**Six-rotor crop-spraying drone, 16 L**

**Who and why**
- Spraying contractors and growers' co-operatives buy it from farm dealers' catalogues. They treat terraces, wet ground and small plots that a tractor can't enter.
- One person carries it by pickup, unfolds it and flies it all day, far from a workshop.

**Flying**
- 16 L tank, 16 kg payload
- 4.7 kW in full-load hover; 0.17 h (10 min) on one pack
- Up to 150 N of lift from each rotor, for gusts and for landing a full aircraft with one rotor stopped
- At most 25 kg with pack and empty tank

**Size**
- At most 2.7 m across the turning blades
- Folded by hand without tools to 1.2 x 1.1 m, 0.65 m high

**Spraying**
- Empties a full tank within 6 min
- Takes standard 15 mm flanged flat-fan tips; supplied with size 110-015
- Filler at least 70 mm clear, usable with the pack in place

**Must fit**
- The buyers' existing packs: soft-wrapped, 44.4 V, 22 Ah, 6.1 kg, 198 x 210 x 83 mm, socket in one end
- Pack changed without tools in under a minute

**Conditions**
- Sun, pesticide and fertiliser mist, daily hosing down
- Hard landing at three times full weight

**Business**
- 250 a year
- Dealer price about €7,500 without pack; factory cost under €3,800
- Tooling is spread over 1,000 aircraft

**Our shop and suppliers**
- We machine, cut sheet, weld, print and assemble in house. Regular suppliers cast, forge, extrude, form springs, coat metal, mould plastics and rubber, make circuit boards, and sell carbon tube and drone electronics.

# The design

**What the air has to carry**

I allow 22.5 kg for the aircraft with its pack. With 16 kg of liquid it weighs 38.5 kg, or 378 N, so each rotor hovers at 63 N. If one rotor stops, its opposite must idle too, and four rotors carry 94 N each. That lies inside the 150 N asked for. At 150 N a rotor the aircraft has 2.4 times its weight in thrust.

Hover at 4.7 kW for 0.17 h takes 800 Wh of the pack's 977 Wh.

**Propeller size sets folding and torque**

Larger propellers save power. The 2.7 m limit would admit 868 mm ones with 48 mm between discs, on motors 916 mm from the centre. On legs of the height I use, with 39 mm left under the motors, the outer part of a hanging arm can be about 394 mm long, so the hinge would move out to 522 mm and the folded aircraft would be 1,242 mm wide. Taller legs would cure that, but torque at equal thrust rises with diameter, here by 14%, and 762 mm already needs a stronger motor than the one chosen below. Propellers of 711 mm fold easily but need about 5.0 kW, since hover power rises as diameter falls.

I take 762 mm (30 inch) folding propellers with motors 810 mm from the centre. The span is 1,620 + 762 = 2,382 mm.

**A hinge that thrust closes**

An arm could swing sideways about a vertical pin. Swung toward its neighbour, though, its motor axis would come within 22 mm of the neighbour's hinge, and the pin's lugs and the latch would have to carry the bending moment of thrust. I put the pin across the tube, 31 mm under its axis, so the arm folds down. Thrust presses the joint faces together above the pin: 150 N x 394 mm = 59 N m, or at most 1.4 kN on faces that start 43 mm above it. The faces touch only there, near the latch, so a small error at the pin isn't magnified at the hook. While its rotor lifts, the latch is idle; with the rotor stopped it holds up the arm's weight, three times over in a hard landing.

The hinge halves are milled from 6061, with slit sleeves that grip the tubes. The pin is a 6 mm hardened stainless dowel. The hook is milled from 7075 and closes on a polymer roller under a coil spring.

The arm tubes are bought carbon, 40 x 37 mm. At the edge of the root clamps the moment is 150 N x 650 mm = 98 N m, which gives 58 MPa. Aluminium tubes of this size would add about 0.8 kg over twelve.

**Motor pods round bought windings**

The stator, magnet ring and controller are bought; we machine what joins them. Hover takes 783 W a rotor. At an estimated 3,000 rpm and 85% efficiency that is 2.1 N m, against a rated 2.6. Full thrust needs 2.4 times as much, 5.0 N m, which equals the motor's peak. There is no margin. It also takes about 4,600 rpm, and I expect only 4,500 from a freshly charged pack: 63 N x (4,500 / 3,000)² = 142 N.

The milled pod base holds the tube and houses the controller. A turned post inside the stator carries two 12 x 24 x 6 mm bearings. The shaft and bell cap are turned. The controller sits on a milled aluminium cover that takes its heat away, with a 4 mm drain hole.

**Holding the blades**

At 4,500 rpm a blade of 80 g, with its centre about 0.16 m out, pulls 0.08 x 471² x 0.16 = 2.8 kN. Each blade turns on an 8 mm spigot of a milled 7075 hub. A 5 mm plate of 7075 ties the tops of the two spigots, so their pulls balance through plate and hub, and the plate's screws aren't sheared. A wave washer gives about 0.25 N m of friction, against at most 0.1 N m from a blade's weight, so a folded blade stays still.

**Stacking body, pack and tank**

A pack on top of the 576 mm high body would pass 650 mm and cover the satellite receiver. It lies instead in a bay in the tank's top, under the body, and slides in from behind on a tray. The filler stands on a nose in front, so neither gets in the other's way.

Two 3 mm aluminium plates sandwich the arm roots in milled clamps. The bottom one is 6061, soft enough for clinched nuts; the top one is 7075. The plates and the tray are laser-cut and need no tooling.

**The tank and its liquid**

The cost aim decides the tank. A blow mould costs several times as much as a rotational one, and only 1,000 aircraft would pay for it. So the tank is rotationally moulded polyethylene with a 3.2 mm wall. A two-part mould can't release a thread, so the filler neck is turned and spin-welded on. Threaded inserts are melted into blind pockets, so no screw opens the tank.

The floor slopes 14 degrees toward a sump with a tap and screen. A bought 5 L/min diaphragm pump feeds a ring of hose under the body and a nozzle under each motor. At 3 bar a 015 tip passes about 0.59 L/min, so six empty 16 L in 4.5 min. Rubber roots let the carbon lances give way when knocked.

**Legs for a hard landing**

Three times full weight puts 283 N on each of four legs, splayed 23 degrees. The crossbars, 105 mm above the skids, stop them spreading with about 155 N each side. At the crossbar the leg bends with 12.6 N m; a 20 x 18 mm carbon tube then sees 47 MPa. Moulded glass-filled nylon tees join the tubes. Each tank clamp is a pair of identical lengths of one extrusion.

**Keeping spray out**

The two shells are moulded in ASA, which stands sunlight. Formed sheet would need its screw bosses and lapped edge glued on. The canopy's skirt sheds water over the lower shell's lip. Rubber seals close the arm openings, foam closes the leg openings, and split grommets grip the leads. Most machined parts are anodised.

**Current and leads**

Hover draws 4,700 / 44.4 = 106 A; full thrust draws up to 6 x 55 = 330 A for seconds. The pack plug is rated at 250 A, 400 A peak. A heavy-copper board fuses each arm at 60 A. Leads run inside the tubes with slack for the fold; hoses run outside. The compass sits on a leg, away from the power leads.

**Assembly and service**

The lower shell and leg sockets go on the bottom plate, then hose tees, legs and board. Pods and arms are built on the bench, and each finished harness is drawn through, since its plug passes the pod's 22 x 11 mm slot. The arms lie in open clamps until the top plate closes them. Canopy, tank, crossbars, skids, lances and blades follow. To change the pack, unhook the cord, pull the plug, undo one thumb screw, draw out the tray and open the strap that holds the pack to it.

**Check against the brief**

- Tank 16 L: estimated at 16.6 L below the neck; to be tested. Payload 16 kg: carried in all loads above.
- 4.7 kW and 0.17 h: at that power the energy suffices; to be tested in flight. The power itself isn't shown: ideal hover takes 2.8 kW, so propeller, motor and controller together must reach 60%, to be measured on a stand before release.
- 150 N a rotor: missed. I expect about 142 N on a charged pack, and less as it drains; to be tested. Before release the motor must give way to one that lifts 150 N even on a low pack, with torque in hand, and is capped at the speed this takes, to spare the blades. Its weight, and its current through fuses and plugs, have to be worked out; all six together must stay under the 400 A at which the pack shuts off. The model still has the weaker motor.
- Landing with one rotor stopped: thrust is enough at 94 N, but takes 3.2 N m, over the motor's rated 2.6; the new motor must bear that for the whole landing. Yaw control is poor and the aircraft may turn. So the flight controller must be set to notice the stopped rotor, give up the heading and bring the aircraft down level by itself. This isn't in the model yet; to be tested with water in the tank, first on a tether.
- 25 kg: 22.5 kg estimated; to be weighed.
- 2.7 m span: met, 2,382 mm.
- Folded size: met, about 1,030 x 940 x 576 mm. The motors hang only 39 mm above the ground.
- Folding without tools: met. An arm that is dropped can dent its stop, so it must be lowered by hand. This stays open until the stop gets a rubber buffer, which the model lacks.
- Emptying in 6 min: 4.5 min calculated; hose losses to be tested.
- Standard tips: met, the cap holds a 15 mm flange, and 110-015 is fitted. Filler: met, 81 mm at the strainer's mouth, with the pack in place.
- Existing pack: its size fits, with 210 mm between the end pads and a bay 212 mm wide. Its socket isn't shown to suit our plug with two poles and four signal pins; buyers' packs have to be checked before the plug is ordered. Change in under a minute: no tools needed; time to be tested.
- Sun, chemicals and hosing: to be tested.
- Hard landing: not shown. If one skid lands first, the leg's 47 MPa at the crossbar doubles to 94, and at the tank clamp it may be higher still, as the unloaded side holds the crossbar less firmly. The tubes' strength and the loads on tees, tank clamps and latches have to be worked out first; drop test to come.
- 250 a year: not shown. Over 100 milled and turned pieces an aircraft make over 25,000 a year; our machine hours for them have to be added up.
- Price and cost: not costed. Parts, labour and tooling must be priced against €3,800 before release. The rotational tank, laser-cut plates and shared extrusion help to keep cost down.

design.py (build123d, millimetres) builds the pieces and their assembly, and ends with product, the parts list, where each made piece names the folder of its shop programs. Its other words: bodies: what moves as one, the first standing still; joins: how the copies of a body hold; joints: a tree, each at 0 in the pose drawn; stops: copies that meet at the end of a range; springs: their two ends; cables: drawn only; order: each copy with the way it comes from, and how far; show: about six seconds of the product at work; carries: the load of its use; yearly: how many are made in a year; spec: the ratings, loads, sizes and flows of such a product; drives: what moves each axis; tools: tool points with their payload; balances: it walks, flies, swims or balances. Part 1 of 4:

FILE: design.py
"""Six-rotor crop sprayer, 16 L: folding arms, direct-drive pods, tank, pump and six nozzles."""
import functools
import math

from build123d import *


# ---- Layout. An arm's frame has x outward and z = 0 on the tube's axis.
ARM_Z = 508
ARM_ANGLES = range(0, 360, 60)
HINGE_R = 424
MOTOR_R = 810
ROTOR_ANGLES = (92, 102, 84, 89, 95, 91)
BLADE_SETS = (2, -2, 4, 4, 0, 0)  # how far each pair of blades stands folded
PITCH = {3: 0.5, 4: 0.7, 5: 0.8}
CLEAR = {3: 3.4, 4: 4.5, 5: 5.5}
SINK = {3: 6.8, 4: 9.1}
PILOT = 2.4
DRAFT, SHUT_OFF = 1.5, 4  # degrees on walls, and on edges where the halves of a mould shut on each other
PRESS, STRETCH, PLUG_GRIP = 0.02, 0.8, 0.04  # interference of metal, of rubber and of plugs

# ---- Body shells; z = 0 at the seam
LOBE_R, LOBE_HALF = 173, 38
STEP_R, STEP_HALF = 163.5, 45
RIM_Z, SHOULDER_Z, SHOULDER_SCALE = 32, 55, 0.6
FLOOR_Z = -33
SHELL_WALL, SHELL_EDGE = 2.2, 5
CROWN_FOOT = (28, 132, 81.5, 148, 163)  # height, half width, corner x, corner y, half length
CROWN_HEAD = (74, 102, 91, 84, 99)
CROWN_Z, CROWN_DOME = 68, 1400
LIP_H, LIP_PLAY = 2.5, 0.2
ARM_HOLE = 44
WELLS = [(0, -150), (0, 150), *[(x, y) for x in (-144, 144) for y in (-50, 50)]]
WELL_Z, WELL_BORE, WELL_D, BOSS_D = 16, 4.4, 8.4, 8
INSERT_D, INSERT_L = 4, 6  # heat-set insert M3
SHELL_SCREW_R, SPRUE_X = 88, 20
GROMMETS, GROMMET_HOLES = [(-12, 0), (-68, -42)], (40, 24)  # the battery's plug passes the larger hole
POWER_LEADS = [(x, y, 6.5) for y in (6, -6) for x in (-5, 5)]  # x, y and diameter in their grommet
SIGNAL_LEADS = [(3, -4, 4.5), (3, 2, 2.4), (-3, -5, 2.4), (1, 7, 2.4), (-7, -1, 2.4), (-4, 4, 2.4)]
SEAL_D, SEAL_LIP, SEAL_GROOVE = 49, 2, 2.4
LEG_SLOT, LEG_SEAL_LAND, LEG_SEAL_T = (42, 38), 4.5, 6

# ---- Centre frame
FRAME_T, PLATE_T = 3, 2
CLAMP_H, CLAMP_W, CLAMP_T, CLAMP_GAP = 23, 58, 15, 0.5
CLAMP_R = (104, 152)
CLAMP_BOLT_Y = 24
PLATE_R = 161
PLATE_UNDER = -CLAMP_H - FRAME_T
ROOT_BOLTS = [(r, y) for r in CLAMP_R for y in (-CLAMP_BOLT_Y, CLAMP_BOLT_Y)]
LIMIT_SCREW = (CLAMP_R[0], 0)  # pins the tube through its upper wall only
TOP_OPENING = 76
CLINCH_HOLE = 4.2  # self-clinching nuts and standoffs M3

# ---- Distribution board and avionics
BOARD_R, BOARD_T, BOARD_Z = 55, 2, PLATE_UNDER + 8
BOARD_HOLES = [(x, y) for x in (-45, 45) for y in (-26, 26)]
XT60_R, XT60_PITCH, XT60_PIN = 47, 7.2, 2.7  # XT60PW-F socket
XT60_TABS, XT60_SLOT = [(6, y) for y in (-6.75, 6.75)], (1.7, 0.6)
XT30_Y, XT30_PITCH, XT30_PIN = 50, 5, 1.8  # XT30UPB-F socket
LEAD_PADS = [(GROMMETS[0][0] + x, y) for x, y, _ in POWER_LEADS]
LEAD_HOLE = 4.8
SPACER_H = 16
PLATFORM = (100, 62)
PLATFORM_Z = BOARD_Z + BOARD_T + SPACER_H
CONTROLLER = (73, 48, 21)
POWER_MODULE, RECEIVER, STATUS_LIGHT = (44, 34, 16), (34, 44, 13), (30, 30, 8)
GNSS_D, GNSS_H = 50, 14
MODULE_R = 104
STATUS_AT = (-72, 84)
COMPASS, COMPASS_Z = (18, 12, 36), 180  # behind the left front leg, far from the power leads

# ---- Arm tubes: roll-wrapped carbon, ground outside
TUBE_D, TUBE_WALL, TUBE_L = 40, 1.5, 316
TUBE_HOLE = 3.2
TUBE_HOLES = (21, 308)  # from the end that sits in the hinge
RING_D, RING_BORE, RING_L = 36.8, 34, 36
GUARD_D, GUARD_L, BUNG_L, BUNG_FLANGE = 5, 36, 5, 2
ARM_LEADS = [(2.5, 4.4), (-3, 4.4), (7.5, 2.4)]  # plus, minus and throttle: y and diameter in bung and bush

# ---- Arm hinge; x = 0 on the joint face
SLEEVE_D, SLEEVE_BORE, SLEEVE_L = 44, 40.05, 52
SLEEVE_FLOOR, SLEEVE_WAY, WAY_CHAMFER = 12, 32, 1  # the floor backs the whole root of the tongue
BUTT_Z, BUTT_RELIEF = 12, 0.3  # the halves butt only above this height, far from the pivot and near the latch
SLEEVE_BOLT_X = SLEEVE_FLOOR + TUBE_HOLES[0]
EAR_X, EAR_Y, EAR_H, EAR_L, EAR_OUT = 47, 25.5, 6, 10, 30
SPOT_D = 6.5
SLIT_W, SLIT_SAW, SLIT_Y, SLIT_X = 1, 50, 43, 28
BLEND = 4.2
PIVOT = (-8, -31)
PIVOT_D, PIVOT_L, WASHER_T = 6, 34, 1  # hardened dowel pin ISO 8734
FORK_IN, FORK_OUT, FORK_L, FORK_END, FORK_PAD = 11, 17, 17, -41, -23
TONGUE_HALF, TONGUE_GAP, TONGUE_R, TONGUE_ROOT = 9.9, 8.5, 7.5, 9
TONGUE_WEB = 3  # joins the two lugs over their gap
FOLD = 90
POST_HALF, POST_SLOT = 12, 12.4
CATCH_POST = (-17, 0, 34, 22.5)  # from, to, top, floor of its slot
LATCH_POST = (10, 29, 36, 26)
CATCH, LATCH = (-10, 30), (15, 31)
LATCH_PIN, LATCH_OPEN = 4, 20  # dowel pin ISO 2338; degrees
ROLLER_D = 7
LEVER_W, LEVER_TOP, LEVER_THUMB, LEVER_TAIL = 12, 40, -22, LATCH_POST[1]
HOOK_CAM, HOOK_TIP, HOOK_THROAT = 1, 25, CATCH[1] + ROLLER_D / 2  # the hook's face is an arc about a point this far under the pivot
LEVER_TOE = (3.5, 7, 22.7)  # from, to, sole
SPRING_X, SPRING_Z, SPRING_L, SPRING_FREE = 23, 23, 13, 15.5
SPRING_D, SPRING_WIRE, SPRING_POCKET, LEVER_POCKET = 7, 1, 7.5, 9
TIE_R = 358
SLACK, BUNDLE_Z, BUNDLE, BRAID = 9, -2, [(8, 2.3), (8, -2.3), (11.2, 0)], (8.8, 11)  # the leads' waves and their places beside the bolts; y and diameter of their sleeve
HOSE_R, HOSE_SAGS = (490, 590, 680), [(48, 28, 28), (60, 71, 63), (64, 60, 35), (54, 57, 55), (52, 54, 50), (59, 70, 63)]  # how each arm's hose hangs

# ---- Motor pod; origin on the motor's axis, level with the tube's
POD_D, POD_TOP, POD_UNDER, POD_CEILING = 88, 6, -16, 3
POD_POCKET_R, POD_TONGUE_X, POD_TONGUE_HALF = 40, -46, 12
SOCKET_END, SOCKET_STEP, SOCKET_HEEL, SOCKET_CORNER = -98, -48, -54, 12
SOCKET_FLOOR = HINGE_R + SLEEVE_FLOOR + TUBE_L - MOTOR_R
SOCKET_SCREWS = [(x, y) for x in (-84, -73) for y in (-EAR_Y, EAR_Y)]
SOCKET_RIVET_X = SOCKET_FLOOR - TUBE_L + TUBE_HOLES[1]
SOCKET_EAR, SOCKET_CHAMFER = 6.5, 8
WIRE_SLOT, WIRE_Z = (22, 11), -7.5  # passes the XT60 plug
PHASE_X, PHASE_BLOCK, PHASE_PLAY = 27.5, (20, 7.6), 0.2
PHASE_PINS, PHASE_PIN, PHASE_PIN_L = [(PHASE_X, y) for y in (-6, 0, 6)], 4, 9  # bullet contacts, 70 A each
COVER_R, COVER_T, COVER_BOSS_R, COVER_H, COVER_SCREW_R = 42, 2.5, 33, 6, 37.5
DRAIN_X, DRAIN_D = 37, 4  # lets water out of the controller's pocket, with the arm out or folded
LENS_X, LENS_D, LENS_STEM, LENS_H = -39, 20, 10, 11
ESC_D, ESC_H, ESC_FLAT = 65, 12, -22
POST_PILOT, POST_FLANGE, POST_SEAT, POST_BORE, POST_SCREW_R = 27, 46, 42, 21, 17.5
BEARING = (12, 24, 6)  # sealed deep-groove ball bearing 6901-2RS
BEARING_Z = (4, 25)
BEARING_FLOAT = 0.2  # under the upper outer ring, which is bonded where the spacer sets it
BEARING_PLAY, SHAFT_SHORT, SHOULDER_D = 0.02, 0.2, 15  # the shaft ends short, so that its screw clamps the inner rings
STATOR_D, STATOR_Z, STATOR_H, STATOR_SLOTS = 81, 11, 20, 36
BELL_D, BELL_BORE, BELL_Z, BELL_H, MAGNETS = 88.6, 85.6, 7, 27, 40
CAP_Z, CAP_TOP, CAP_WEB = BELL_Z + BELL_H, 40, 2.5
CAP_NOSE = BEARING_Z[1] + BEARING[2]
VENTS, VENT_SAW, VENT_R, VENT_Z, VENT_H = 8, 32, 55.5, 35, 2
SHAFT_SEAT, SHAFT_HEAD, SHAFT_HEAD_H = 13, 16, 3
SHAFT_WASHER = (15, 5.3, 2)  # DIN 7349 M5
HUB_SCREW_R, HUB_DISC, HUB_FOOT, HUB_PAD = 11.5, 34, 4, 8
HUB_HALF, HUB_PLATE_T = 11, 5
BLADE_X = 36
SPIGOT_D, SPIGOT_SEAT, SPIGOT_IN, SPIGOT_TAP = 8, 8.05, 2, 8.5
ROOT_R, ROOT_END, ROOT_T, ROOT_BUSH, BLADE_WASHER_T = 12, 13, 10, 10, 0.5
WAVE_WASHER, WAVE_GAP = (21, 8.4, 0.5), 0.8  # 1.3 high when free: 65 N, and 0.25 N m of drag on the blade
HUB_H = HUB_PAD + ROOT_T + 2 * BLADE_WASHER_T + WAVE_GAP
BLADE_Z = CAP_TOP + HUB_PAD + BLADE_WASHER_T + ROOT_T / 2
BLADE_FOLD, BLADE_STOW = 95, 88
HUB_POST_X, HUB_POST_HALF, HUB_POST_SCREW = 16.5, 9, 20
HUB_BOSS, HUB_BOSS_SEAT, HUB_RELIEF = 6, 7, 0.3  # a boss on each post ends level with the spigots, and the posts stay clear of the plate
HUB_POST_END = BLADE_X - (ROOT_R - HUB_POST_HALF * math.cos(math.radians(BLADE_FOLD))) / math.sin(math.radians(BLADE_FOLD))
# station, chord, twist, thickness, leading edge y and z; the blade is faired between these rows
BLADE_ROWS = [(ROOT_END, 22, 0, 9.4, 11, 0), (27, 24, 6, 9, 11, 0.8), (46, 39, 16, 7.6, 12, 3), (68, 57, 20, 6.2, 14, 4.7), (96, 63, 18.5, 5.4, 15.5, 6), (130, 58, 16.5, 4.7, 15.5, 6.5), (168, 51, 14.5, 4.1, 14, 7),
              (212, 43, 12.5, 3.5, 12, 7.3), (258, 34.5, 10.5, 2.9, 9.5, 7.6), (298, 27, 9, 2.3, 7, 8), (324, 22, 8, 1.8, 5, 8.3), (340, 18, 8, 1.4, 3, 7.5), (345, 7, 8, 1, -4, 5)]

# ---- Lance and nozzle, in the pod's frame
LANCE_D, LANCE_WALL, LANCE_TOP, LANCE_END = 18, 1, -36, -148
MOUNT_Z = POD_UNDER - COVER_H
MOUNT_FLANGE, MOUNT_T, MOUNT_D, MOUNT_END = 40, 7, 23, -80
MOUNT_SCREW_R, BUSH_D, BUSH_FLANGE = 15.5, 4.5, 1
LANCE_SLOT = (-93, 18, 7)  # middle, length, width
COLLAR_D, COLLAR_H, COLLAR_NECK, COLLAR_SLIT, COLLAR_SCREW_Y = 22.5, 9, 6, 1, 14.2
SLIT_LEAN = 3  # degrees: the mould's halves shut on each other along the slit's sides
COLLAR_TURNS, NOZZLE_TURNS = (0, 0, 0, 0, 180, 0), (0, 0, 0, 0, 0, 35)  # as each is set on its lance
FAN_OFFSET = 8  # every fan lies across the track, turned so far that it misses its neighbours
STEM_D = 12
TIP_STRAINER = (11, 8, 13)
VALVE_Z, NOZZLE_CAP_Z, NOZZLE_SEAT_Z, NOZZLE_TIP_Z = -167, -187, -203, -213
HOSE_D, HOSE_BORE = 6, 4  # hose for push-in fittings, ISO 14743
HOSE_BEND_Z, HOSE_BEND_R, HOSE_BEND, HOSE_TAIL = -111.5, 30, 65, 30
UNION_L, PUSH_IN = 36, 12

# ---- Landing gear. A leg's frame has its origin on the skid's axis and z up the leg.
SKID_X, SKID_Z, LEG_Y, SPLAY = 311, 14, 71, 23
LEG_D, LEG_WALL, LEG_L = 20, 1, 480
LEG_RUN = (ARM_Z + PLATE_UNDER - SKID_Z) / math.cos(math.radians(SPLAY))
LEG_HEAD = LEG_RUN - LEG_L - LEG_D / 2
LEG_SOCKET = (36, 26, 50)  # head, sleeve, length
LEG_SCREW_R, LEG_BOLT_Z = 11, -38
SKID_L, FOAM_D, FOAM_L, PLUG_HEAD = 492, 28, 146, 3
BAR_Z, BAR_L = 119, 492
TEE_D, TEE_BORE, TEE_GAP, TEE_EAR, TEE_BOSS = 25, LEG_D - 0.05, 0.4, 3.4, 8
SKID_TEE_HALF, SKID_TEE_H = 22, 42
SKID_TEE_SCREWS = [(15.5, 15.5), (15.5, 36)]
BAR_TEE_HALF, BAR_TEE_L = 24, 45
BAR_TEE_SCREWS = [(15.5, 0), (39, -15.5), (39, 15.5)]
LEG_HOLE, PEG_D, PEG_H, BAR_HOLE = 4.1, 3.9, 2.5, 12
SADDLE_W, SADDLE_H, SADDLE_L, SADDLE_BOLT_Y, SADDLE_Z = 44, 13.5, 22, 16, 315


def leg_x(z):
    return SKID_X - (z - SKID_Z) * math.tan(math.radians(SPLAY))


# ---- Tank, in the product's frame
NUT_BODY, NUT_L, NUT_THREAD = {4: 8, 5: 9}, 12, 10.5  # heat-set inserts in blind pockets: body, pocket and insert
TANK_WALL, TANK_EDGE, TANK_BLEND = 3.2, 6, 3
TANK_TOP, TANK_KNEE, TANK_WAIST, TANK_FLOOR = 368, 291, 270, 168
TANK_SIDE = SADDLE_H / math.cos(math.radians(SPLAY))
TANK_SUMP_HALF, TANK_HIP, TANK_FRONT = 88, (112, 208), -150
TANK_REAR = 196
TANK_PLAN = [(128, TANK_FRONT), (190, -96), (190, TANK_REAR - 58), (138, TANK_REAR)]
DECK_Y, DECK_SLOPE = -5, 14
NOSE_HALF, NECK_Y = 70, -215
NOSE_SIDE = [(-300, TANK_TOP), (-300, 346), (-205, 268), (TANK_FRONT, TANK_FLOOR), (-100, TANK_FLOOR), (-100, TANK_TOP)]
STOP_HALF, STOP_H = 80, 11
BAY_HALF, BAY_FRONT, BAY_Z = 106, -124, 332  # the bay is open at the rear, where it drains
SCALLOP_Y, SCALLOP_DEPTH = (-40, 44), 12
BUMP_X, BUMP_Y, BUMP_Z, BUMP_D, BUMP_H, BUMP_DRAFT = 106, -84, 190, 32, 45, 6  # a boss on each lower flank
GROOVE_HALF, GROOVE_H, GROOVE_END = 9, 12, -85
NECK_D, NECK_PITCH, NECK_ROOT, NECK_GROOVE, THREAD_FLANK = 110, 6, 103, 2, 15  # trapezoidal thread Tr 110 x 6, ISO 2904 profile
NECK_H, NECK_BORE, NECK_LIP, NECK_ROOM, NECK_LEAD_IN = 33, 84, 4, 94, 2.5
NECK_FLANGE, NECK_FLANGE_T, NECK_RELIEF, NECK_RELIEF_L = 116, 3, 102.4, 9
NECK_HOLE, NECK_SPIGOT = 100, 99.9
NECK_TOP = TANK_TOP + NECK_H
FILLER_Z, FILLER_D, FILLER_H, FILLER_DISH, FILLER_RIBS = 373, 114, 33, 39, 16
DISH_Z, FILLER_VENT, RELIEF_R, RELIEF_HOLE = FILLER_H - 6.5, 6, 5.5, 2
FILLER_BORE, FILLER_CREST, FILLER_RIDGE, FILLER_TURNS, FILLER_START = 111, 104, 1.6, 2, 3  # the cap's thread, which starts so many turns down the neck
FILLER_FLANK_PLAY = 0.05  # on the flank that bears
GASKET = (102, 91, 3)
RAIL_X, RAIL_Y, RAIL_L, RAIL_SCREW_Y, RAIL_LOCK_Y = 88, 25, 280, 100, 128
RAIL_IN, RAIL_OUT, RAIL_T, RAIL_H, RAIL_LIP, RAIL_PLAY, RAIL_SINK = 80, 103, 5, 10, 94.5, 0.5, 9.6
TRAY_SIDE_PLAY, TRAY_END_PLAY, RAIL_FLOAT = 1, 2, 1.5  # room for the moulded tank's scatter, and for its shrinking in the cold
TRAY_HALF, TRAY_REAR, TRAY_Z = 99, RAIL_Y + RAIL_L / 2, BAY_Z + RAIL_T
HANDLE_W, HANDLE_END, HANDLE_SLOT, TRAY_BREAK = 124, TANK_REAR + 42, (94, 26), 0.4
TRAY_SCREWS = [(x, RAIL_Y + y) for x in (-RAIL_X, RAIL_X) for y in (-RAIL_SCREW_Y, RAIL_SCREW_Y)]
TRAY_LOCK = (RAIL_X, RAIL_Y + RAIL_LOCK_Y)
PAD = (140, 186, 2)
BATTERY, BATTERY_CORNER, BATTERY_Y, BATTERY_EDGE = (198, 210, 55), 28, 1, 14  # the lower tier
BATTERY_TIER, TIER_CORNER, TIER_CROWN = (182, 192, 83), 22, 340  # the upper tier, its height from the pack's underside, and the radius of its crown
BATTERY_SEAMS, SEAM_W, SEAM_DEPTH = (27, 37), 2, 1
BATTERY_Z = TRAY_Z + PLATE_T + PAD[2]
PLUG_X, PLUG_Z, PLUG_BODY, PLUG_NOSE, PLUG_BEZEL, PLUG_CUP = -48, 394, (20, 36, 22), (11, 30, 12), 3, 20  # in the pack's rear end
END_STOP, END_STOP_L, END_STOP_SCREWS = (15, 2), 100, [(x, 8.5) for x in (-40, 40)]  # angle 15 x 15 x 2
STRAP_Y, STRAP_W, STRAP_T, STRAP_X = 55, 30, 2, 74
CORD_D, CORD_EYE_Z, CORD_LOCK = 7, 384, (14, 12, 17)  # the lock: diameter, length, distance from the battery's shoulder
SUCTION_X, PORT_DROP = 45, 20
OUTLET_Y, OUTLET_HOLE, OUTLET_THREAD, OUTLET_PITCH, OUTLET_BOSS = -40, 28, 20.96, 1.814, 8  # thread G1/2
TAP_D, TAP_PLUG, TAP_END, TAP_TURN, SCREEN = 26, 16, -26, 90, (17, 14, 38)
METER_Y, METER_FEET = 38, (-24, 24)
PUMP_Y, PUMP_AXIS, PUMP_FEET = 125, -28, [(x, y) for x in (-40, 8) for y in (-33, 33)]
TEE_DROP, TEE_ARM, TEE_EAR_X, TEE_EAR_T = 7.5, 19, -13, 3.5
HOSE_TEES = [(150, 0, 0), (64, 130, 90), (-64, 130, 90), (-150, 0, 180), (-56, -146, 270), (56, -146, 270)]  # x, y, way of the branch
FEED_TEE = (16, 130, 90)

LOW = (Align.CENTER, Align.CENTER, Align.MIN)
HIGH = (Align.CENTER, Align.CENTER, Align.MAX)


def polar(r, angle):
    return r * math.cos(math.radians(angle)), r * math.sin(math.radians(angle))


def ring_of(r, count, start=45):
    return [polar(r, start + 360 * k / count) for k in range(count)]


def round_the_arms(points):
    return [tuple(Vector(*p).rotate(Axis.Z, a))[:2] for a in ARM_ANGLES for p in points]


def both_sides(half):
    return [*half, *[(-x, y) for x, y in reversed(half)]]


def aim(point, way):
    """A place whose z points along way."""
    return Plane(Vector(*point), z_dir=way).location


def turned(profile):
    """The solid that an (r, z) outline sweeps about z."""
    with BuildPart() as part:
        with BuildSketch(Plane.XZ):
            Polygon(*profile, align=None)
        revolve(axis=Axis.Z)
    return part.part


def plug(d, depth, places):
    """The room of a hole that runs down from each place."""
    return [place * Pos(0, 0, -depth) * Solid.make_cylinder(d / 2, depth) for place in places]


def tapped(size, depth, places):
    """The room of a blind thread, drilled three pitches deeper."""
    return plug(size, depth, places) + plug(size - PITCH[size], depth + 3 * PITCH[size], places)


def cone(foot, head, height, places):
    """A drafted boss, pin or countersink that stands on each place."""
    return [place * Solid.make_cone(foot / 2, head / 2, height) for place in places]


def drafted(d, height, degrees=1):
    return d + 2 * height * math.tan(math.radians(degrees))


def spots(points, z, turn=Location()):
    return [Pos(x, y, z) * turn for x, y in points]


def corners_on(sketch, radius):
    """The corners of a sketch that lie on a circle about its origin."""
    def sharp(vertex):
        ways = [e.tangent_at(t) for e in sketch.edges() for t in (0, 1) if (e.position_at(t) - Vector(vertex)).length < 1e-5]
        return len(ways) == 2 and abs(ways[0].dot(ways[1])) < 0.999
    return [v for v in sketch.vertices() if abs(Vector(v).length - radius) < 1e-4 and sharp(v)]


FLIP = Rot(180, 0, 0)
BODY = Pos(0, 0, ARM_Z)
ARMS = [BODY * Rot(0, 0, a) for a in ARM_ANGLES]
HINGES = [arm * Pos(HINGE_R, 0, 0) for arm in ARMS]
PODS = [arm * Pos(MOTOR_R, 0, 0) for arm in ARMS]
COLLARS = [pod * Pos(0, 0, LANCE_END) * Rot(0, 0, a) for pod, a in zip(PODS, COLLAR_TURNS)]
NOZZLES = [pod * Rot(0, 0, a) for pod, a in zip(PODS, NOZZLE_TURNS)]
FANS = [pod * Rot(0, 0, 90 - a + FAN_OFFSET) for pod, a in zip(PODS, ARM_ANGLES)]
ROTORS = [pod * Rot(0, 0, a) for pod, a in zip(PODS, ROTOR_ANGLES)]
BLADES = [Rot(0, 0, a) * Pos(BLADE_X, 0, BLADE_Z) for a in (0, 180)]
BLADE_PAIRS = [[rotor * blade * Rot(0, 0, side * angle) for blade, side in zip(BLADES, (1, -1))] for rotor, angle in zip(ROTORS, BLADE_SETS)]
SIDES = [Rot(0, 0, a) for a in (0, 180)]
LEGS = [side * Pos(SKID_X, y, SKID_Z) * Rot(0, -SPLAY, 0) for side in SIDES for y in (-LEG_Y, LEG_Y)]
LEG_TOPS = [side * Pos(leg_x(ARM_Z + PLATE_UNDER), y, 0) for side in SIDES for y in (-LEG_Y, LEG_Y)]
LEG_SLOT_X = (PLATE_UNDER - FLOOR_Z - SHELL_WALL / 2) * math.tan(math.radians(SPLAY))
COMPASS_AT = LEGS[3] * Pos(0, 0, (COMPASS_Z - SKID_Z) / math.cos(math.radians(SPLAY))) * Rot(0, 0, 180)
LEG_SCREWS = [tuple((top * Pos(*p)).position)[:2] for top in LEG_TOPS for p in ring_of(LEG_SCREW_R, 3, 0)]
BAR_TEES = [side * Plane((leg_x(BAR_Z), y, BAR_Z), (-1, 0, 0), (0, 1, 0)).location for side in SIDES for y in (-LEG_Y, LEG_Y)]
SKID_TEE_HALVES = [Plane((0, 0, 0), (0, way, 0), (way, 0, 0)).location for way in (1, -1)]
SADDLES = [leg * Pos(0, 0, (SADDLE_Z - SKID_Z) / math.cos(math.radians(SPLAY))) for leg in LEGS]
SADDLE_NUTS = [saddle * aim((-SADDLE_H, y, 0), (1, 0, 0)) for saddle in SADDLES for y in (-SADDLE_BOLT_Y, SADDLE_BOLT_Y)]
DECK = Pos(0, DECK_Y, TANK_FLOOR) * Rot(DECK_SLOPE, 0, 0)
PUMP, METER = DECK * Pos(0, PUMP_Y, 0), DECK * Pos(SUCTION_X, METER_Y, 0)
DECK_NUTS = [DECK * Pos(x, y, 0) * FLIP for x, y in [*[(x, PUMP_Y + y) for x, y in PUMP_FEET], *[(SUCTION_X + x, METER_Y) for x in METER_FEET]]]
TRAY_NUTS = spots([*TRAY_SCREWS, TRAY_LOCK], BAY_Z)
TANK_NUTS = {4: TRAY_NUTS + DECK_NUTS, 5: SADDLE_NUTS}
END_STOPS = [Pos(0, BATTERY_Y, 0) * side * Pos(0, BATTERY[1] / 2 + PAD[2], 0) for side in SIDES]
END_STOP_HOLES = [tuple((stop * Pos(*p)).position)[:2] for stop in END_STOPS for p in END_STOP_SCREWS]
BATTERY_PLUG = Plane((PLUG_X, BATTERY_Y + BATTERY[1] / 2 + PLUG_BEZEL, PLUG_Z), (0, 0, 1), (0, 1, 0)).location
OUTLET = Pos(SUCTION_X, OUTLET_Y, TANK_FLOOR)
TEES = [Pos(x, y, FLOOR_Z - TEE_DROP) * Rot(0, 0, a) for x, y, a in (*HOSE_TEES, FEED_TEE)]
TEE_SCREWS = [tuple((tee * Pos(TEE_EAR_X, 0, 0)).position)[:2] for tee in TEES]
SHELL_SCREWS = round_the_arms([(SHELL_SCREW_R, 0)])
HOSE_WAY = Vector(-math.sin(math.radians(HOSE_BEND)), 0, math.cos(math.radians(HOSE_BEND)))
HOSE_KNEE = Vector(HOSE_BEND_R * (HOSE_WAY.Z - 1), 0, HOSE_BEND_Z - HOSE_BEND_R * HOSE_WAY.X)
UNION = aim(HOSE_KNEE + HOSE_WAY * (HOSE_TAIL - PUSH_IN), HOSE_WAY)
XT30S = [side * Pos(0, XT30_Y, BOARD_Z + BOARD_T) for side in SIDES]


# ================================================================ Body shells
def shell_plan(inset):
    """The outline at the seam: six arm lobes with a flat panel between each two."""
    with BuildSketch() as plan:
        Polygon(*round_the_arms([(STEP_R, -STEP_HALF), (LOBE_R, -LOBE_HALF), (LOBE_R, LOBE_HALF), (STEP_R, STEP_HALF)]), align=None)
        if inset:
            offset(amount=-inset, kind=Kind.INTERSECTION)
        corners = plan.vertices().sort_by_distance((0, 0, 0))
        fillet(corners[12:], 7 - inset)
        fillet([v for v in plan.vertices() if any(v.distance_to(c) < 1e-4 for c in corners[:12])], 3 + inset)
    return plan.face()


def shell_level(z, inset):
    return Pos(0, 0, z) * shell_plan(inset + abs(z) * math.tan(math.radians(DRAFT)))


def crown_level(z, half_width, x, y, half_length, inset):
    with BuildSketch(Plane.XY.offset(z)) as level:
        with BuildLine():
            ThreePointArc((x, -y), (half_width, 0), (x, y))
            ThreePointArc((x, y), (0, half_length), (-x, y))
            ThreePointArc((-x, y), (-half_width, 0), (-x, -y))
            ThreePointArc((-x, -y), (0, -half_length), (x, -y))
        make_face()
        if inset:
            offset(amount=-1.55 * inset, kind=Kind.INTERSECTION)
    return level.sketch.face()


@functools.cache
def canopy_form(inset):
    """The canopy as a solid: rim, sloping shoulder and raised crown."""
    rim = RIM_Z - 0.7 * inset
    top = Pos(0, 0, SHOULDER_Z - inset) * scale(shell_plan(inset), SHOULDER_SCALE, about=(0, 0, 0)).face()
    levels = [shell_level(0, inset), shell_level(rim, inset), top]
    crown_levels = [crown_level(*CROWN_FOOT, inset), crown_level(*CROWN_HEAD, inset)]
    with BuildPart() as crown:
        loft(crown_levels, ruled=True)
        with Locations((0, 0, CROWN_Z - CROWN_DOME)):
            Sphere(CROWN_DOME - inset, rotation=(0, 90, 0), mode=Mode.INTERSECT)
        fillet(crown.edges().filter_by_position(Axis.Z, SHOULDER_Z - 20, CROWN_Z), SHELL_EDGE - inset)
    with BuildPart() as form:
        loft(levels, ruled=True)
        fillet(form.edges().filter_by_position(Axis.Z, rim - 0.01, rim + 0.01), SHELL_EDGE - inset)
        add(crown.part)
        fillet(form.edges(Select.NEW), 3 + inset)
    return form.part


@functools.cache
def tub_form(inset):
    """The lower shell as a solid."""
    levels = [shell_level(FLOOR_Z + inset, inset), shell_level(0, inset)]
    with BuildPart() as form:
        loft(levels, ruled=True)
        fillet(form.edges().group_by(Axis.Z)[0], 3.5 - inset)
    return form.part


def lap(height, inset):
    """The room inside the half-lap at the seam."""
    return loft([shell_level(0, inset), shell_level(height, inset)], ruled=True)


def arm_openings():
    """Round holes on the seam, whose sides run out to it at the shut-off angle; so do their ends, outside the skin."""
    r, lean = ARM_HOLE / 2, math.radians(SHUT_OFF)
    y, z = polar(r, SHUT_OFF)
    with BuildPart() as opening:
        with BuildSketch(Plane.YZ.offset(LOBE_R - 8)):
            with BuildLine():
                for way in (-1, 1):
                    ThreePointArc((y, way * z), (0, way * r), (-y, way * z))
                    Polyline((way * y, z), (way * r / math.cos(lean), 0), (way * y, -z))
            make_face()
        extrude(amount=14)
        for way in (-1, 1):
            split(bisect_by=Plane((LOBE_R + 4, 0, 0), z_dir=(1, 0, way * math.tan(lean))), keep=Keep.BOTTOM)
    return [Rot(0, 0, a) * opening.solid() for a in ARM_ANGLES]


def canopy_hollows():
    """The inside between the bosses, the rebate at the seam, the arm openings and the holes for the inserts."""
    rise = SHOULDER_Z - WELL_Z
    room = canopy_form(SHELL_WALL).cut(*cone(BOSS_D, drafted(BOSS_D, rise, 0.7), rise, spots(WELLS, WELL_Z)))
    return [room, lap(LIP_H + LIP_PLAY, (SHELL_WALL - LIP_PLAY) / 2), arm_openings(),
            plug(INSERT_D, INSERT_L, spots(WELLS, WELL_Z, FLIP)), cone(INSERT_D, INSERT_D - 0.3, 10, spots(WELLS, WELL_Z + INSERT_L))]


@functools.cache
def make_canopy():
    outside, hollows = canopy_form(0), canopy_hollows()
    with BuildPart() as canopy:
        add(outside)
        for hollow in hollows:
            add(hollow, mode=Mode.SUBTRACT)
    return canopy.part


def floor_openings():
    """Holes for the four leg sockets and the two grommets."""
    with BuildPart() as openings:
        with BuildSketch(Plane.XY.offset(FLOOR_Z)):
            with Locations(*[top * Pos(LEG_SLOT_X, 0) for top in LEG_TOPS]):
                SlotOverall(*LEG_SLOT)
            for point, d in zip(GROMMETS, GROMMET_HOLES):
                with Locations(point):
                    Circle(d / 2)
        extrude(amount=SHELL_WALL)
    return openings.part


def floor_pins():
    """What is cored from below: the pilot holes for the hose tees and the bottom plate."""
    return plug(PILOT, PLATE_UNDER - FLOOR_Z, spots(TEE_SCREWS + SHELL_SCREWS, FLOOR_Z, FLIP))


@functools.cache
def make_lower_shell():
    """Its lip stands inside the canopy's skirt, which sheds water over it. Six tubes guide the canopy's screws, whose heads lie on the belly."""
    outside, inside = tub_form(0), tub_form(SHELL_WALL)
    lip = lap(LIP_H, (SHELL_WALL + LIP_PLAY) / 2) - extrude(shell_plan(SHELL_WALL), LIP_H, dir=(0, 0, 1))
    lip = lip.cut(*[Rot(0, 0, a) * Pos(LOBE_R, 0, 0) * Box(20, ARM_HOLE + 0.4, 20) for a in ARM_ANGLES])
    floor = FLOOR_Z + SHELL_WALL
    rise, stand = WELL_Z - floor, PLATE_UNDER - floor
    pins, openings = floor_pins(), [floor_openings(), *arm_openings()]
    with BuildPart() as shell:
        add(outside)
        add(inside, mode=Mode.SUBTRACT)
        add(lip)
        add(cone(drafted(WELL_D, rise, 0.6), WELL_D, rise, spots(WELLS, floor)))
        add(cone(WELL_BORE, drafted(WELL_BORE, rise, 0.6), rise, spots(WELLS, floor)), mode=Mode.SUBTRACT)
        add(cone(6.4, 6, stand, spots(SHELL_SCREWS, floor)))
        add(cone(6.4, 6, stand - 0.2, spots(TEE_SCREWS, floor)))
        add([*openings, *pins], mode=Mode.SUBTRACT)
        add(plug(CLEAR[3], SHELL_WALL, spots(WELLS, floor)), mode=Mode.SUBTRACT)
    return shell.part


def make_root_seal():
    bore, neck, rim, groove = (TUBE_D - STRETCH) / 2, (ARM_HOLE + STRETCH) / 2, SEAL_D / 2, SEAL_GROOVE / 2
    end = groove + SEAL_LIP
    half = [(neck, groove), (rim, groove), (rim, end - 0.8), (rim - 1, end), (bore, end)]
    return turned([*[(r, -z) for r, z in reversed(half)], *half])


def make_leg_seal():
    """Closed-cell foam round a leg socket, squeezed between the shell's floor and the bottom plate."""
    r, lean = (LEG_SOCKET[0] - STRETCH) / 2, math.radians(SPLAY)
    with BuildPart() as seal:
        with BuildSketch():
            with Locations((LEG_SLOT_X, 0)):
                SlotOverall(*[size + 2 * LEG_SEAL_LAND for size in LEG_SLOT])
            with Locations(((PLATE_UNDER - FLOOR_Z - SHELL_WALL) / 2 * math.tan(lean), 0)):
                Ellipse(r / math.cos(lean), r, mode=Mode.SUBTRACT)
        extrude(amount=LEG_SEAL_T)
    return seal.part


# ================================================================ Centre frame
def make_bottom_plate():
    with BuildPart() as plate:
        with BuildSketch() as outline:
            Polygon(*round_the_arms([(PLATE_R, -31), (PLATE_R, 31)]), align=None)
            fillet(outline.vertices(), 6)
            with Locations(*WELLS):
                Circle(8.5, mode=Mode.SUBTRACT)
            for points, d in ((round_the_arms(ROOT_BOLTS) + BOARD_HOLES, CLINCH_HOLE), (LEG_SCREWS, CLEAR[4]), (SHELL_SCREWS, CLEAR[3]), *[([p], d) for p, d in zip(GROMMETS, GROMMET_HOLES)], ([(36, 0)], 32)):
                with Locations(*points):
                    Circle(d / 2, mode=Mode.SUBTRACT)
        extrude(amount=FRAME_T)
    return plate.part


def make_top_plate():
    with BuildPart() as plate:
        with BuildSketch() as outline:
            Polygon(*round_the_arms([(138, -44), (PLATE_R, -32), (PLATE_R, 32), (138, 44)]), align=None)
            RegularPolygon(TOP_OPENING, 12, major_radius=False, rotation=15, mode=Mode.SUBTRACT)
            fillet(outline.vertices(), 8)
            with Locations(*round_the_arms([*ROOT_BOLTS, LIMIT_SCREW])):
                Circle(CLEAR[3] / 2, mode=Mode.SUBTRACT)
        extrude(amount=FRAME_T)
    return plate.part


def make_root_clamp():
    """Half a tube clamp: the tube runs along z, the plate lies on +y."""
    with BuildPart() as clamp:
        with BuildSketch():
            with Locations((0, (CLAMP_H + CLAMP_GAP) / 2)):
                Rectangle(CLAMP_W, CLAMP_H - CLAMP_GAP)
            Circle(TUBE_D / 2, mode=Mode.SUBTRACT)
        extrude(amount=CLAMP_T / 2, both=True)
        add(plug(CLEAR[3], CLAMP_H, [aim((x, CLAMP_H, 0), (0, 1, 0)) for x in (-CLAMP_BOLT_Y, CLAMP_BOLT_Y)]), mode=Mode.SUBTRACT)
        add(plug(3, CLAMP_H, [aim((0, CLAMP_H, 0), (0, 1, 0))]), mode=Mode.SUBTRACT)
    return clamp.part


def board_outline():
    with BuildSketch() as outline:
        RegularPolygon(BOARD_R, 6, major_radius=False, rotation=30)
        fillet(outline.vertices(), 6)
    return outline.face()


def make_distribution_board():
    outline = board_outline()
    with BuildPart() as board:
        with BuildSketch():
            add(outline)
            for points, d in ((BOARD_HOLES, 3.2), (LEAD_PADS, LEAD_HOLE), (round_the_arms([(XT60_R, y * XT60_PITCH / 2) for y in (-1, 1)]), XT60_PIN),
                              ([(x * XT30_PITCH / 2, y * XT30_Y) for x in (-1, 1) for y in (-1, 1)], XT30_PIN)):
                with Locations(*points):
                    Circle(d / 2, mode=Mode.SUBTRACT)
            with PolarLocations(XT60_R, len(ARM_ANGLES)), Locations(*XT60_TABS):
                SlotOverall(*XT60_SLOT, mode=Mode.SUBTRACT)
        extrude(amount=BOARD_T)
    return board.part


def make_platform():
    with BuildPart() as platform:
        with BuildSketch():
            RectangleRounded(*PLATFORM, 5)
            with Locations(*BOARD_HOLES):
                Circle(CLEAR[3] / 2, mode=Mode.SUBTRACT)
        extrude(amount=PLATE_T)
    return platform.part


# ================================================================ Arms and hinges
def tube(d, bore, length, holes=(), hole=0, way=(1, 0, 0)):
    """A length of tube up z, with cross holes through both walls."""
    with BuildPart() as part:
        with BuildSketch():
            Circle(d / 2)
            Circle(bore / 2, mode=Mode.SUBTRACT)
        extrude(amount=length)
        for z in holes:
            add(plug(hole, 2 * d, [aim(Vector(0, 0, z) + Vector(way) * d, way)]), mode=Mode.SUBTRACT)
    return part.part


def make_arm_tube():
    return tube(TUBE_D, TUBE_D - 2 * TUBE_WALL, TUBE_L, TUBE_HOLES, TUBE_HOLE)


def make_support_ring():
    return tube(RING_D, RING_BORE, RING_L, TUBE_HOLES[:1], GUARD_D)


def lead_holes(top, depth, z):
    """Undersize holes in a row, which seal and grip an arm's three leads."""
    return [hole for y, d in ARM_LEADS for hole in plug(0.9 * d, depth, [Pos(y, z, top)])]


def make_arm_bung():
    """Shuts the tube's root against water from the hinge. Like the bush and the grommets it is slit to each lead, and closes round the finished harness."""
    r = (TUBE_D + STRETCH) / 2 - TUBE_WALL
    blank = turned([(0, BUNG_FLANGE), (TUBE_D / 2, BUNG_FLANGE), (TUBE_D / 2, 0), (r, 0), (r, 1 - BUNG_L), (r - 1, -BUNG_L), (0, -BUNG_L)])
    with BuildPart() as bung:
        add(blank)
        add(lead_holes(BUNG_FLANGE, BUNG_FLANGE + BUNG_L, -WIRE_Z), mode=Mode.SUBTRACT)
    return bung.part


def sleeve_section(half, low, high):
    """The sleeve's circle with a block blended to it."""
    with BuildSketch() as section:
        Circle(SLEEVE_D / 2)
        with Locations((0, (low + high) / 2)):
            Rectangle(2 * half, high - low)
        fillet(corners_on(section, SLEEVE_D / 2), BLEND)
    return section.sketch


def sleeve_block(section, start, end):
    return extrude(Plane.YZ.offset(start) * section, end - start, dir=(1, 0, 0))


def hinge_half(way, blocks):
    """A slit clamping sleeve that opens toward way * x, with its blocks."""
    ears = sleeve_block(sleeve_section(EAR_OUT, -EAR_H, EAR_H), way * (SLEEVE_L - EAR_L), way * SLEEVE_L)
    screws = [(way * EAR_X, y) for y in (-EAR_Y, EAR_Y)]
    mouth = aim((way * SLEEVE_L, 0, 0), (way, 0, 0))
    with BuildPart() as half:
        with BuildSketch(Plane.YZ):
            Circle(SLEEVE_D / 2)
        extrude(amount=way * SLEEVE_L)
        add([ears, *blocks])
        fillet([e for e in half.edges().filter_by(Axis.Z) if abs(abs(e.center().Y) - EAR_OUT) < 1e-4], 3)
        add(plug(SLEEVE_BORE, SLEEVE_L - SLEEVE_FLOOR, [mouth]), mode=Mode.SUBTRACT)
        add(plug(SLEEVE_WAY, SLEEVE_L, [mouth]), mode=Mode.SUBTRACT)
        add(cone(SLEEVE_BORE + 0.8, SLEEVE_BORE, 0.4, [mouth * FLIP]), mode=Mode.SUBTRACT)
        add(cone(SLEEVE_WAY + 2 * WAY_CHAMFER, SLEEVE_WAY, WAY_CHAMFER, [aim((0, 0, 0), (way, 0, 0))]), mode=Mode.SUBTRACT)
        with BuildSketch():
            with Locations(*[(way * (SLIT_X + SLEEVE_L), y) for y in (-SLIT_Y, SLIT_Y)]):
                SlotCenterToCenter(2 * SLEEVE_L, SLIT_SAW)
        extrude(amount=SLIT_W / 2, both=True, mode=Mode.SUBTRACT)
        add(plug(SPOT_D, EAR_H, spots(screws, 2 * EAR_H)), mode=Mode.SUBTRACT)
        add(plug(CLEAR[3], EAR_H, spots(screws, EAR_H)), mode=Mode.SUBTRACT)
        add(plug(3, 2 * EAR_H, spots(screws, 0)), mode=Mode.SUBTRACT)
        add(plug(TUBE_HOLE, 2 * SLEEVE_D, [Pos(way * SLEEVE_BOLT_X, 0, SLEEVE_D)]), mode=Mode.SUBTRACT)
    return half.part


def cross_hole(d, at, half):
    return plug(d, 2 * half, [aim((at[0], half, at[1]), (0, 1, 0))])


def post_slot(post):
    start, end, top, floor = post
    return Pos(start, -POST_SLOT / 2, floor) * Solid.make_box(end - start, POST_SLOT, top - floor)


RETAINERS = [aim((-FORK_L, y * (FORK_IN + FORK_OUT) / 2, PIVOT[1]), (-1, 0, 0)) for y in (-1, 1)]


def make_inner_hinge():
    post = sleeve_block(sleeve_section(POST_HALF, 0, CATCH_POST[2]), *CATCH_POST[:2])
    fork = sleeve_block(sleeve_section(FORK_OUT, FORK_END, 0), -FORK_L, 0)
    sleeve = hinge_half(-1, [post, fork])
    with BuildPart() as hinge:
        add(sleeve)
        add(post_slot(CATCH_POST), mode=Mode.SUBTRACT)
        with Locations((-FORK_L / 2, 0, FORK_PAD)):
            Box(FORK_L, 2 * FORK_IN, FORK_PAD - FORK_END, align=HIGH, mode=Mode.SUBTRACT)
        with Locations((-BUTT_RELIEF / 2, 0, BUTT_Z)):
            Box(BUTT_RELIEF, 2 * EAR_OUT, BUTT_Z - FORK_END, align=HIGH, mode=Mode.SUBTRACT)
        add(cross_hole(PIVOT_D, PIVOT, FORK_OUT), mode=Mode.SUBTRACT)
        add(cross_hole(LATCH_PIN - PRESS, CATCH, POST_HALF), mode=Mode.SUBTRACT)
        add(plug(3, FORK_L + PIVOT[0], RETAINERS), mode=Mode.SUBTRACT)
    return hinge.part


def make_outer_hinge():
    x, z = PIVOT
    heel = x - (FORK_PAD - z)  # meets the fork's pad when the arm hangs down
    post = sleeve_block(sleeve_section(POST_HALF, 0, LATCH_POST[2]), *LATCH_POST[:2])
    root = sleeve_block(sleeve_section(TONGUE_HALF, z + TONGUE_R - 2, 0), 0, TONGUE_ROOT)
    sleeve = hinge_half(1, [post, root])
    with BuildPart() as hinge:
        add(sleeve)
        with BuildSketch(Plane.XZ):
            with BuildLine():
                Polyline((x - TONGUE_R, z), (heel, z - 2), (heel, FORK_END + 1), (heel + 1, FORK_END), (x + 2, FORK_END))
                RadiusArc((x + 2, FORK_END), (TONGUE_ROOT, z + TONGUE_R - 2), -22)
                Polyline((TONGUE_ROOT, z + TONGUE_R - 2), (TONGUE_ROOT, z + TONGUE_R), (x, z + TONGUE_R))
                RadiusArc((x, z + TONGUE_R), (x - TONGUE_R, z), -TONGUE_R)
            make_face()
        extrude(amount=TONGUE_HALF, both=True)
        with BuildSketch(Plane.YZ):
            with Locations((0, z + TONGUE_R - TONGUE_WEB - 15)):
                SlotOverall(30, TONGUE_GAP, rotation=90)
        extrude(amount=20, both=True, mode=Mode.SUBTRACT)
        add(post_slot(LATCH_POST), mode=Mode.SUBTRACT)
        add(cross_hole(PIVOT_D + 0.05, PIVOT, FORK_OUT), mode=Mode.SUBTRACT)
        add(cross_hole(LATCH_PIN - PRESS, LATCH, POST_HALF), mode=Mode.SUBTRACT)
        add(plug(SPRING_POCKET, LATCH_POST[3] - SPRING_Z, [Pos(SPRING_X, 0, LATCH_POST[3])]), mode=Mode.SUBTRACT)
    return hinge.part


def make_latch_lever():
    """The hook that holds an arm out. Its face is a 2 degree cam that runs on a roller, and its nose a ramp that the roller lifts.
    Shut, its throat lies on the roller, so that it can't wedge. Pressed, it stops with its tail on the post; with the arm folded, it rests with its toe on the sleeve."""
    opening, reach = math.radians(LATCH_OPEN), LEVER_TAIL - LATCH[0]
    heel = LATCH[1] + (LATCH_POST[3] - LATCH[1] + reach * math.sin(opening)) / math.cos(opening)
    centre, belly, (toe_from, toe_to, sole) = (LATCH[0], LATCH[1] - HOOK_CAM), LATCH[1] - 4, LEVER_TOE
    cam = math.dist(centre, CATCH) + ROLLER_D / 2
    tip, throat = [(centre[0] - math.sqrt(cam ** 2 - (z - centre[1]) ** 2), z) for z in (HOOK_TIP, HOOK_THROAT)]
    with BuildPart() as lever:
        with BuildSketch(Plane.XZ) as side:
            with BuildLine():
                Polyline(throat, (toe_from - 2, HOOK_THROAT), (toe_from, sole), (toe_to, sole), (toe_to + 1.5, belly), (LATCH[0] + 2, belly), (LEVER_TAIL, heel), (LEVER_TAIL, LEVER_TOP),
                         (LEVER_THUMB, LEVER_TOP), (LEVER_THUMB, LEVER_TOP - 6), (tip[0] - 1.5, HOOK_TIP), tip)
                RadiusArc(tip, throat, cam)
            make_face()
            fillet([v for v in side.vertices() if min(abs(v.Y - HOOK_THROAT), abs(v.Y - belly)) < 1e-4], 2.1)
            fillet([v for v in side.vertices() if abs(v.Y - LEVER_TOP) < 1e-4], 1)
            with Locations(LATCH):
                Circle(LATCH_PIN / 2 + 0.025, mode=Mode.SUBTRACT)
        extrude(amount=LEVER_W / 2, both=True)
        add(plug(LEVER_POCKET, SPRING_L, [Pos(SPRING_X, 0, SPRING_Z + SPRING_L)]), mode=Mode.SUBTRACT)
    return lever.part


def make_latch_spring():
    return tube(SPRING_D, SPRING_D - 2 * SPRING_WIRE, SPRING_L)

# ================================================================ Motor pod
def socket_half(way, start, end):
    """Half of the pod's tube socket, above (1) or below (-1) the tube's axis, with its screw ears."""
    first, last = SOCKET_SCREWS[0][0], SOCKET_SCREWS[-1][0]
    with BuildSketch() as ears:
        with Locations(((start + end) / 2, 0)):
            Rectangle(end - start, SLEEVE_D)
        with Locations(((first + last) / 2, 0)):
            RectangleRounded(last - first + 9, 2 * EAR_OUT, 3.5)
        fillet([v for v in ears.vertices() if abs(abs(v.Y) - SLEEVE_D / 2) < 1e-4 and start + 1 < v.X < end - 1], BLEND)
    with BuildPart() as half:
        with BuildSketch(Plane.YZ.offset(start)):
            RectangleRounded(SLEEVE_D, SLEEVE_D, SOCKET_CORNER)
        extrude(amount=end - start)
        extrude(ears.sketch, way * SOCKET_EAR, dir=(0, 0, 1))
        split(bisect_by=Plane.XY.offset(way * CLAMP_GAP), keep=Keep.TOP if way > 0 else Keep.BOTTOM)
        add(plug(TUBE_D, SOCKET_FLOOR - start, [aim((start, 0, 0), (-1, 0, 0))]), mode=Mode.SUBTRACT)
    return half.part


WIRE_WAY = Plane((SOCKET_FLOOR, 0, WIRE_Z), (0, 1, 0), (-1, 0, 0)).location
ARM_ROOT = Plane((HINGE_R - SLEEVE_FLOOR - TUBE_L, 0, 0), (0, 1, 0), (-1, 0, 0)).location


def make_pod_base():
    cradle = socket_half(-1, SOCKET_END, SOCKET_HEEL)
    with BuildSketch() as pocket:
        Circle(POD_POCKET_R)
        with Locations((POD_TONGUE_X / 2, 0)):
            RectangleRounded(-POD_TONGUE_X, 2 * POD_TONGUE_HALF, BLEND)
        with Locations(*ring_of(COVER_SCREW_R, 4)):
            Circle(4, mode=Mode.SUBTRACT)
        fillet([v for v in corners_on(pocket, POD_POCKET_R) if abs(v.Y) > POD_TONGUE_HALF + 1], BLEND)
    with BuildPart() as base:
        with BuildSketch(Plane.XY.offset(POD_UNDER)) as plan:
            Circle(POD_D / 2)
            with Locations((SOCKET_HEEL / 2, 0)):
                Rectangle(-SOCKET_HEEL, SLEEVE_D)
            fillet(corners_on(plan, POD_D / 2), 12)
        extrude(amount=POD_TOP - POD_UNDER)
        with Locations((SOCKET_STEP - 10, 0, -CLAMP_GAP)):
            Box(20, POD_D, 20, align=LOW, mode=Mode.SUBTRACT)
        add(cradle)
        extrude(Pos(0, 0, POD_UNDER) * pocket.sketch, POD_CEILING - POD_UNDER, dir=(0, 0, 1), mode=Mode.SUBTRACT)
        floor = POD_TOP - POD_CEILING
        add(plug(POST_PILOT, floor, [Pos(0, 0, POD_TOP)]), mode=Mode.SUBTRACT)
        add(plug(CLEAR[3], floor, spots(ring_of(POST_SCREW_R, 4), POD_TOP)), mode=Mode.SUBTRACT)
        with BuildSketch(Plane.XY.offset(POD_TOP)):
            with Locations((PHASE_X, 0)):
                SlotOverall(*[size + PHASE_PLAY for size in PHASE_BLOCK], rotation=90)
        extrude(amount=-floor, mode=Mode.SUBTRACT)
        with BuildSketch(Plane(WIRE_WAY)):
            SlotOverall(*WIRE_SLOT)
        extrude(amount=SOCKET_FLOOR - POD_TONGUE_X - BLEND, mode=Mode.SUBTRACT)
        add(plug(3, SOCKET_EAR, spots(SOCKET_SCREWS, 0)), mode=Mode.SUBTRACT)
        add(tapped(3, 7, spots(ring_of(COVER_SCREW_R, 4), POD_UNDER, FLIP)), mode=Mode.SUBTRACT)
    return base.part


def make_pod_clamp():
    end, top = SOCKET_STEP - 0.3, SLEEVE_D / 2
    half = socket_half(1, SOCKET_END, end)
    with BuildPart() as clamp:
        add(half)
        with BuildSketch(Plane.XZ):
            Polygon((end - SOCKET_CHAMFER, top), (end, top - SOCKET_CHAMFER), (end, top), align=None)
        extrude(amount=SLEEVE_D, both=True, mode=Mode.SUBTRACT)
        add(plug(CLEAR[3], SOCKET_EAR, spots(SOCKET_SCREWS, SOCKET_EAR)), mode=Mode.SUBTRACT)
        add(plug(TUBE_HOLE, top, [Pos(SOCKET_RIVET_X, 0, top)]), mode=Mode.SUBTRACT)
    return clamp.part


def make_pod_cover():
    """Closes the controller's pocket, cools it, and carries light and lance; z = 0 on the pod's underside."""
    with BuildPart() as cover:
        with BuildSketch() as plan:
            Circle(COVER_R)
            with Locations((LENS_X + 4, 0)):
                RectangleRounded(32, 30, 7)
            fillet(corners_on(plan, COVER_R), 5.2)
        extrude(amount=-COVER_T)
        with BuildSketch():
            Circle(COVER_BOSS_R)
            with Locations((LENS_X, 0)):
                Circle(LENS_D / 2 + 1, mode=Mode.SUBTRACT)
        extrude(amount=-COVER_H)
        screws = ring_of(COVER_SCREW_R, 4)
        add(plug(CLEAR[3], COVER_T, spots(screws, 0)), mode=Mode.SUBTRACT)
        add(cone(SINK[3], CLEAR[3], (SINK[3] - CLEAR[3]) / 2, spots(screws, -COVER_T)), mode=Mode.SUBTRACT)
        add(plug(LENS_STEM, COVER_T, [Pos(LENS_X, 0, 0)]), mode=Mode.SUBTRACT)
        add(plug(DRAIN_D, COVER_T, [Pos(DRAIN_X, 0, 0)]), mode=Mode.SUBTRACT)
        add(plug(3, COVER_H, spots(ring_of(MOUNT_SCREW_R, 4), 0)), mode=Mode.SUBTRACT)
    return cover.part


POST_FOOT, POST_TOP, UPPER_SEAT_Z = BEARING_Z[0], BEARING_Z[1] + BEARING[2], BEARING_Z[1] - BEARING_FLOAT
RACE_SEAT, JOURNAL = (BEARING[1] + BEARING_PLAY) / 2, (BEARING[0] - BEARING_PLAY) / 2
POST_OUTSIDE = [((POST_PILOT - 0.05) / 2 - 0.3, POST_FOOT), ((POST_PILOT - 0.05) / 2, POST_FOOT + 0.3), ((POST_PILOT - 0.05) / 2, POD_TOP), (POST_FLANGE / 2, POD_TOP), (POST_FLANGE / 2, STATOR_Z),
                (POST_SEAT / 2 - 0.02, STATOR_Z), (POST_SEAT / 2 - 0.02, POST_TOP - 0.5), (POST_SEAT / 2 - 0.52, POST_TOP)]
POST_INSIDE = [(RACE_SEAT + 0.3, POST_TOP), (RACE_SEAT, POST_TOP - 0.3), (RACE_SEAT, UPPER_SEAT_Z), (POST_BORE / 2, UPPER_SEAT_Z), (POST_BORE / 2, POST_FOOT + BEARING[2]),
               (RACE_SEAT, POST_FOOT + BEARING[2]), (RACE_SEAT, POST_FOOT + 0.3), (RACE_SEAT + 0.3, POST_FOOT)]


def make_bearing_post():
    blank = turned(POST_OUTSIDE + POST_INSIDE)
    with BuildPart() as post:
        add(blank)
        add(tapped(3, 6.5, spots(ring_of(POST_SCREW_R, 4), POD_TOP, FLIP)), mode=Mode.SUBTRACT)
    return post.part


CAP_SPIGOT, CAP_RIM, CAP_BOSS = BELL_BORE / 2 - 0.03, BELL_BORE / 2 - 1.5, 15
CAP_OUTSIDE = [(CAP_RIM, CAP_Z - 2), (CAP_SPIGOT, CAP_Z - 2), (CAP_SPIGOT, CAP_Z), (BELL_D / 2, CAP_Z), (BELL_D / 2, CAP_TOP - 1.2), (BELL_D / 2 - 1.2, CAP_TOP)]
CAP_UNDERSIDE = [(SHAFT_SEAT / 2, CAP_NOSE), (7.7, CAP_NOSE), (7.7, CAP_NOSE + 1), (CAP_BOSS, CAP_NOSE + 1), (CAP_BOSS, CAP_TOP - CAP_WEB), (CAP_RIM, CAP_TOP - CAP_WEB)]


def make_bell_cap():
    blank = turned([*CAP_OUTSIDE, (SHAFT_SEAT / 2 + 0.3, CAP_TOP), (SHAFT_SEAT / 2, CAP_TOP - 0.3), *CAP_UNDERSIDE])
    with BuildPart() as cap:
        add(blank)
        add(plug(VENT_SAW, VENT_H, spots(ring_of(VENT_R, VENTS, 0), VENT_Z + VENT_H)), mode=Mode.SUBTRACT)
        add(plug(3, CAP_TOP - CAP_NOSE, spots(ring_of(HUB_SCREW_R, 4), CAP_TOP)), mode=Mode.SUBTRACT)
    return cap.part


SHAFT_FOOT, SHAFT_TOP, SHAFT_TAP = POST_FOOT + SHAFT_SHORT, CAP_TOP + SHAFT_HEAD_H, 10
SHAFT_OUTSIDE = [(JOURNAL - 0.5, SHAFT_FOOT), (JOURNAL, SHAFT_FOOT + 0.5), (JOURNAL, CAP_NOSE + 0.5), (SHAFT_SEAT / 2 + 0.02, CAP_NOSE + 1.5), (SHAFT_SEAT / 2 + 0.02, CAP_TOP),
                 (SHAFT_HEAD / 2 - 0.02, CAP_TOP), (SHAFT_HEAD / 2 - 0.02, SHAFT_TOP - 0.5), (SHAFT_HEAD / 2 - 0.52, SHAFT_TOP)]


def make_motor_shaft():
    blank = turned([(0, SHAFT_FOOT), *SHAFT_OUTSIDE, (0, SHAFT_TOP)])
    with BuildPart() as shaft:
        add(blank)
        add(tapped(5, SHAFT_TAP, [Pos(0, 0, SHAFT_FOOT) * FLIP]), mode=Mode.SUBTRACT)
    return shaft.part


SPACER_BORE, BEARING_GAP = BEARING[0] + 0.1, BEARING_Z[1] - BEARING_Z[0] - BEARING[2]


def make_bearing_spacer():
    """Stands between the inner rings, so that the shaft's screw doesn't load the balls."""
    return turned([(SHOULDER_D / 2, 0), (SHOULDER_D / 2, BEARING_GAP), (SPACER_BORE / 2 + 0.3, BEARING_GAP), (SPACER_BORE / 2, BEARING_GAP - 0.3), (SPACER_BORE / 2, 0)])


def make_propeller_hub():
    pivots, posts = [(x, 0) for x in (-BLADE_X, BLADE_X)], [(x, 0) for x in (-HUB_POST_SCREW, HUB_POST_SCREW)]
    with BuildPart() as hub:
        with BuildSketch() as plan:
            SlotCenterToCenter(2 * BLADE_X, 2 * HUB_HALF)
            Circle(HUB_DISC / 2)
            fillet(corners_on(plan, HUB_DISC / 2), BLEND)
        extrude(amount=HUB_PAD)
        with Locations((0, 0, HUB_FOOT)):
            Box(2 * HUB_POST_X, 2 * HUB_DISC, HUB_H, align=LOW, mode=Mode.SUBTRACT)
        with Locations(*[(x * (HUB_POST_X + HUB_POST_END) / 2, 0, HUB_PAD) for x in (-1, 1)]):
            Box(HUB_POST_END - HUB_POST_X, 2 * HUB_POST_HALF, HUB_H - HUB_RELIEF - HUB_PAD, align=LOW)
        for points, d in ((pivots, SPIGOT_D), (posts, HUB_BOSS)):
            with Locations(*spots(points, HUB_PAD)):
                Cylinder(d / 2, HUB_H + SPIGOT_IN - HUB_PAD, align=LOW)
        add(plug(SHAFT_HEAD, HUB_FOOT, [Pos(0, 0, HUB_FOOT)]), mode=Mode.SUBTRACT)
        add(plug(CLEAR[3], HUB_FOOT, spots(ring_of(HUB_SCREW_R, 4), HUB_FOOT)), mode=Mode.SUBTRACT)
        add(tapped(4, SPIGOT_TAP, spots(pivots, HUB_H + SPIGOT_IN)), mode=Mode.SUBTRACT)
        add(tapped(3, SPIGOT_TAP, spots(posts, HUB_H + SPIGOT_IN)), mode=Mode.SUBTRACT)
    return hub.part
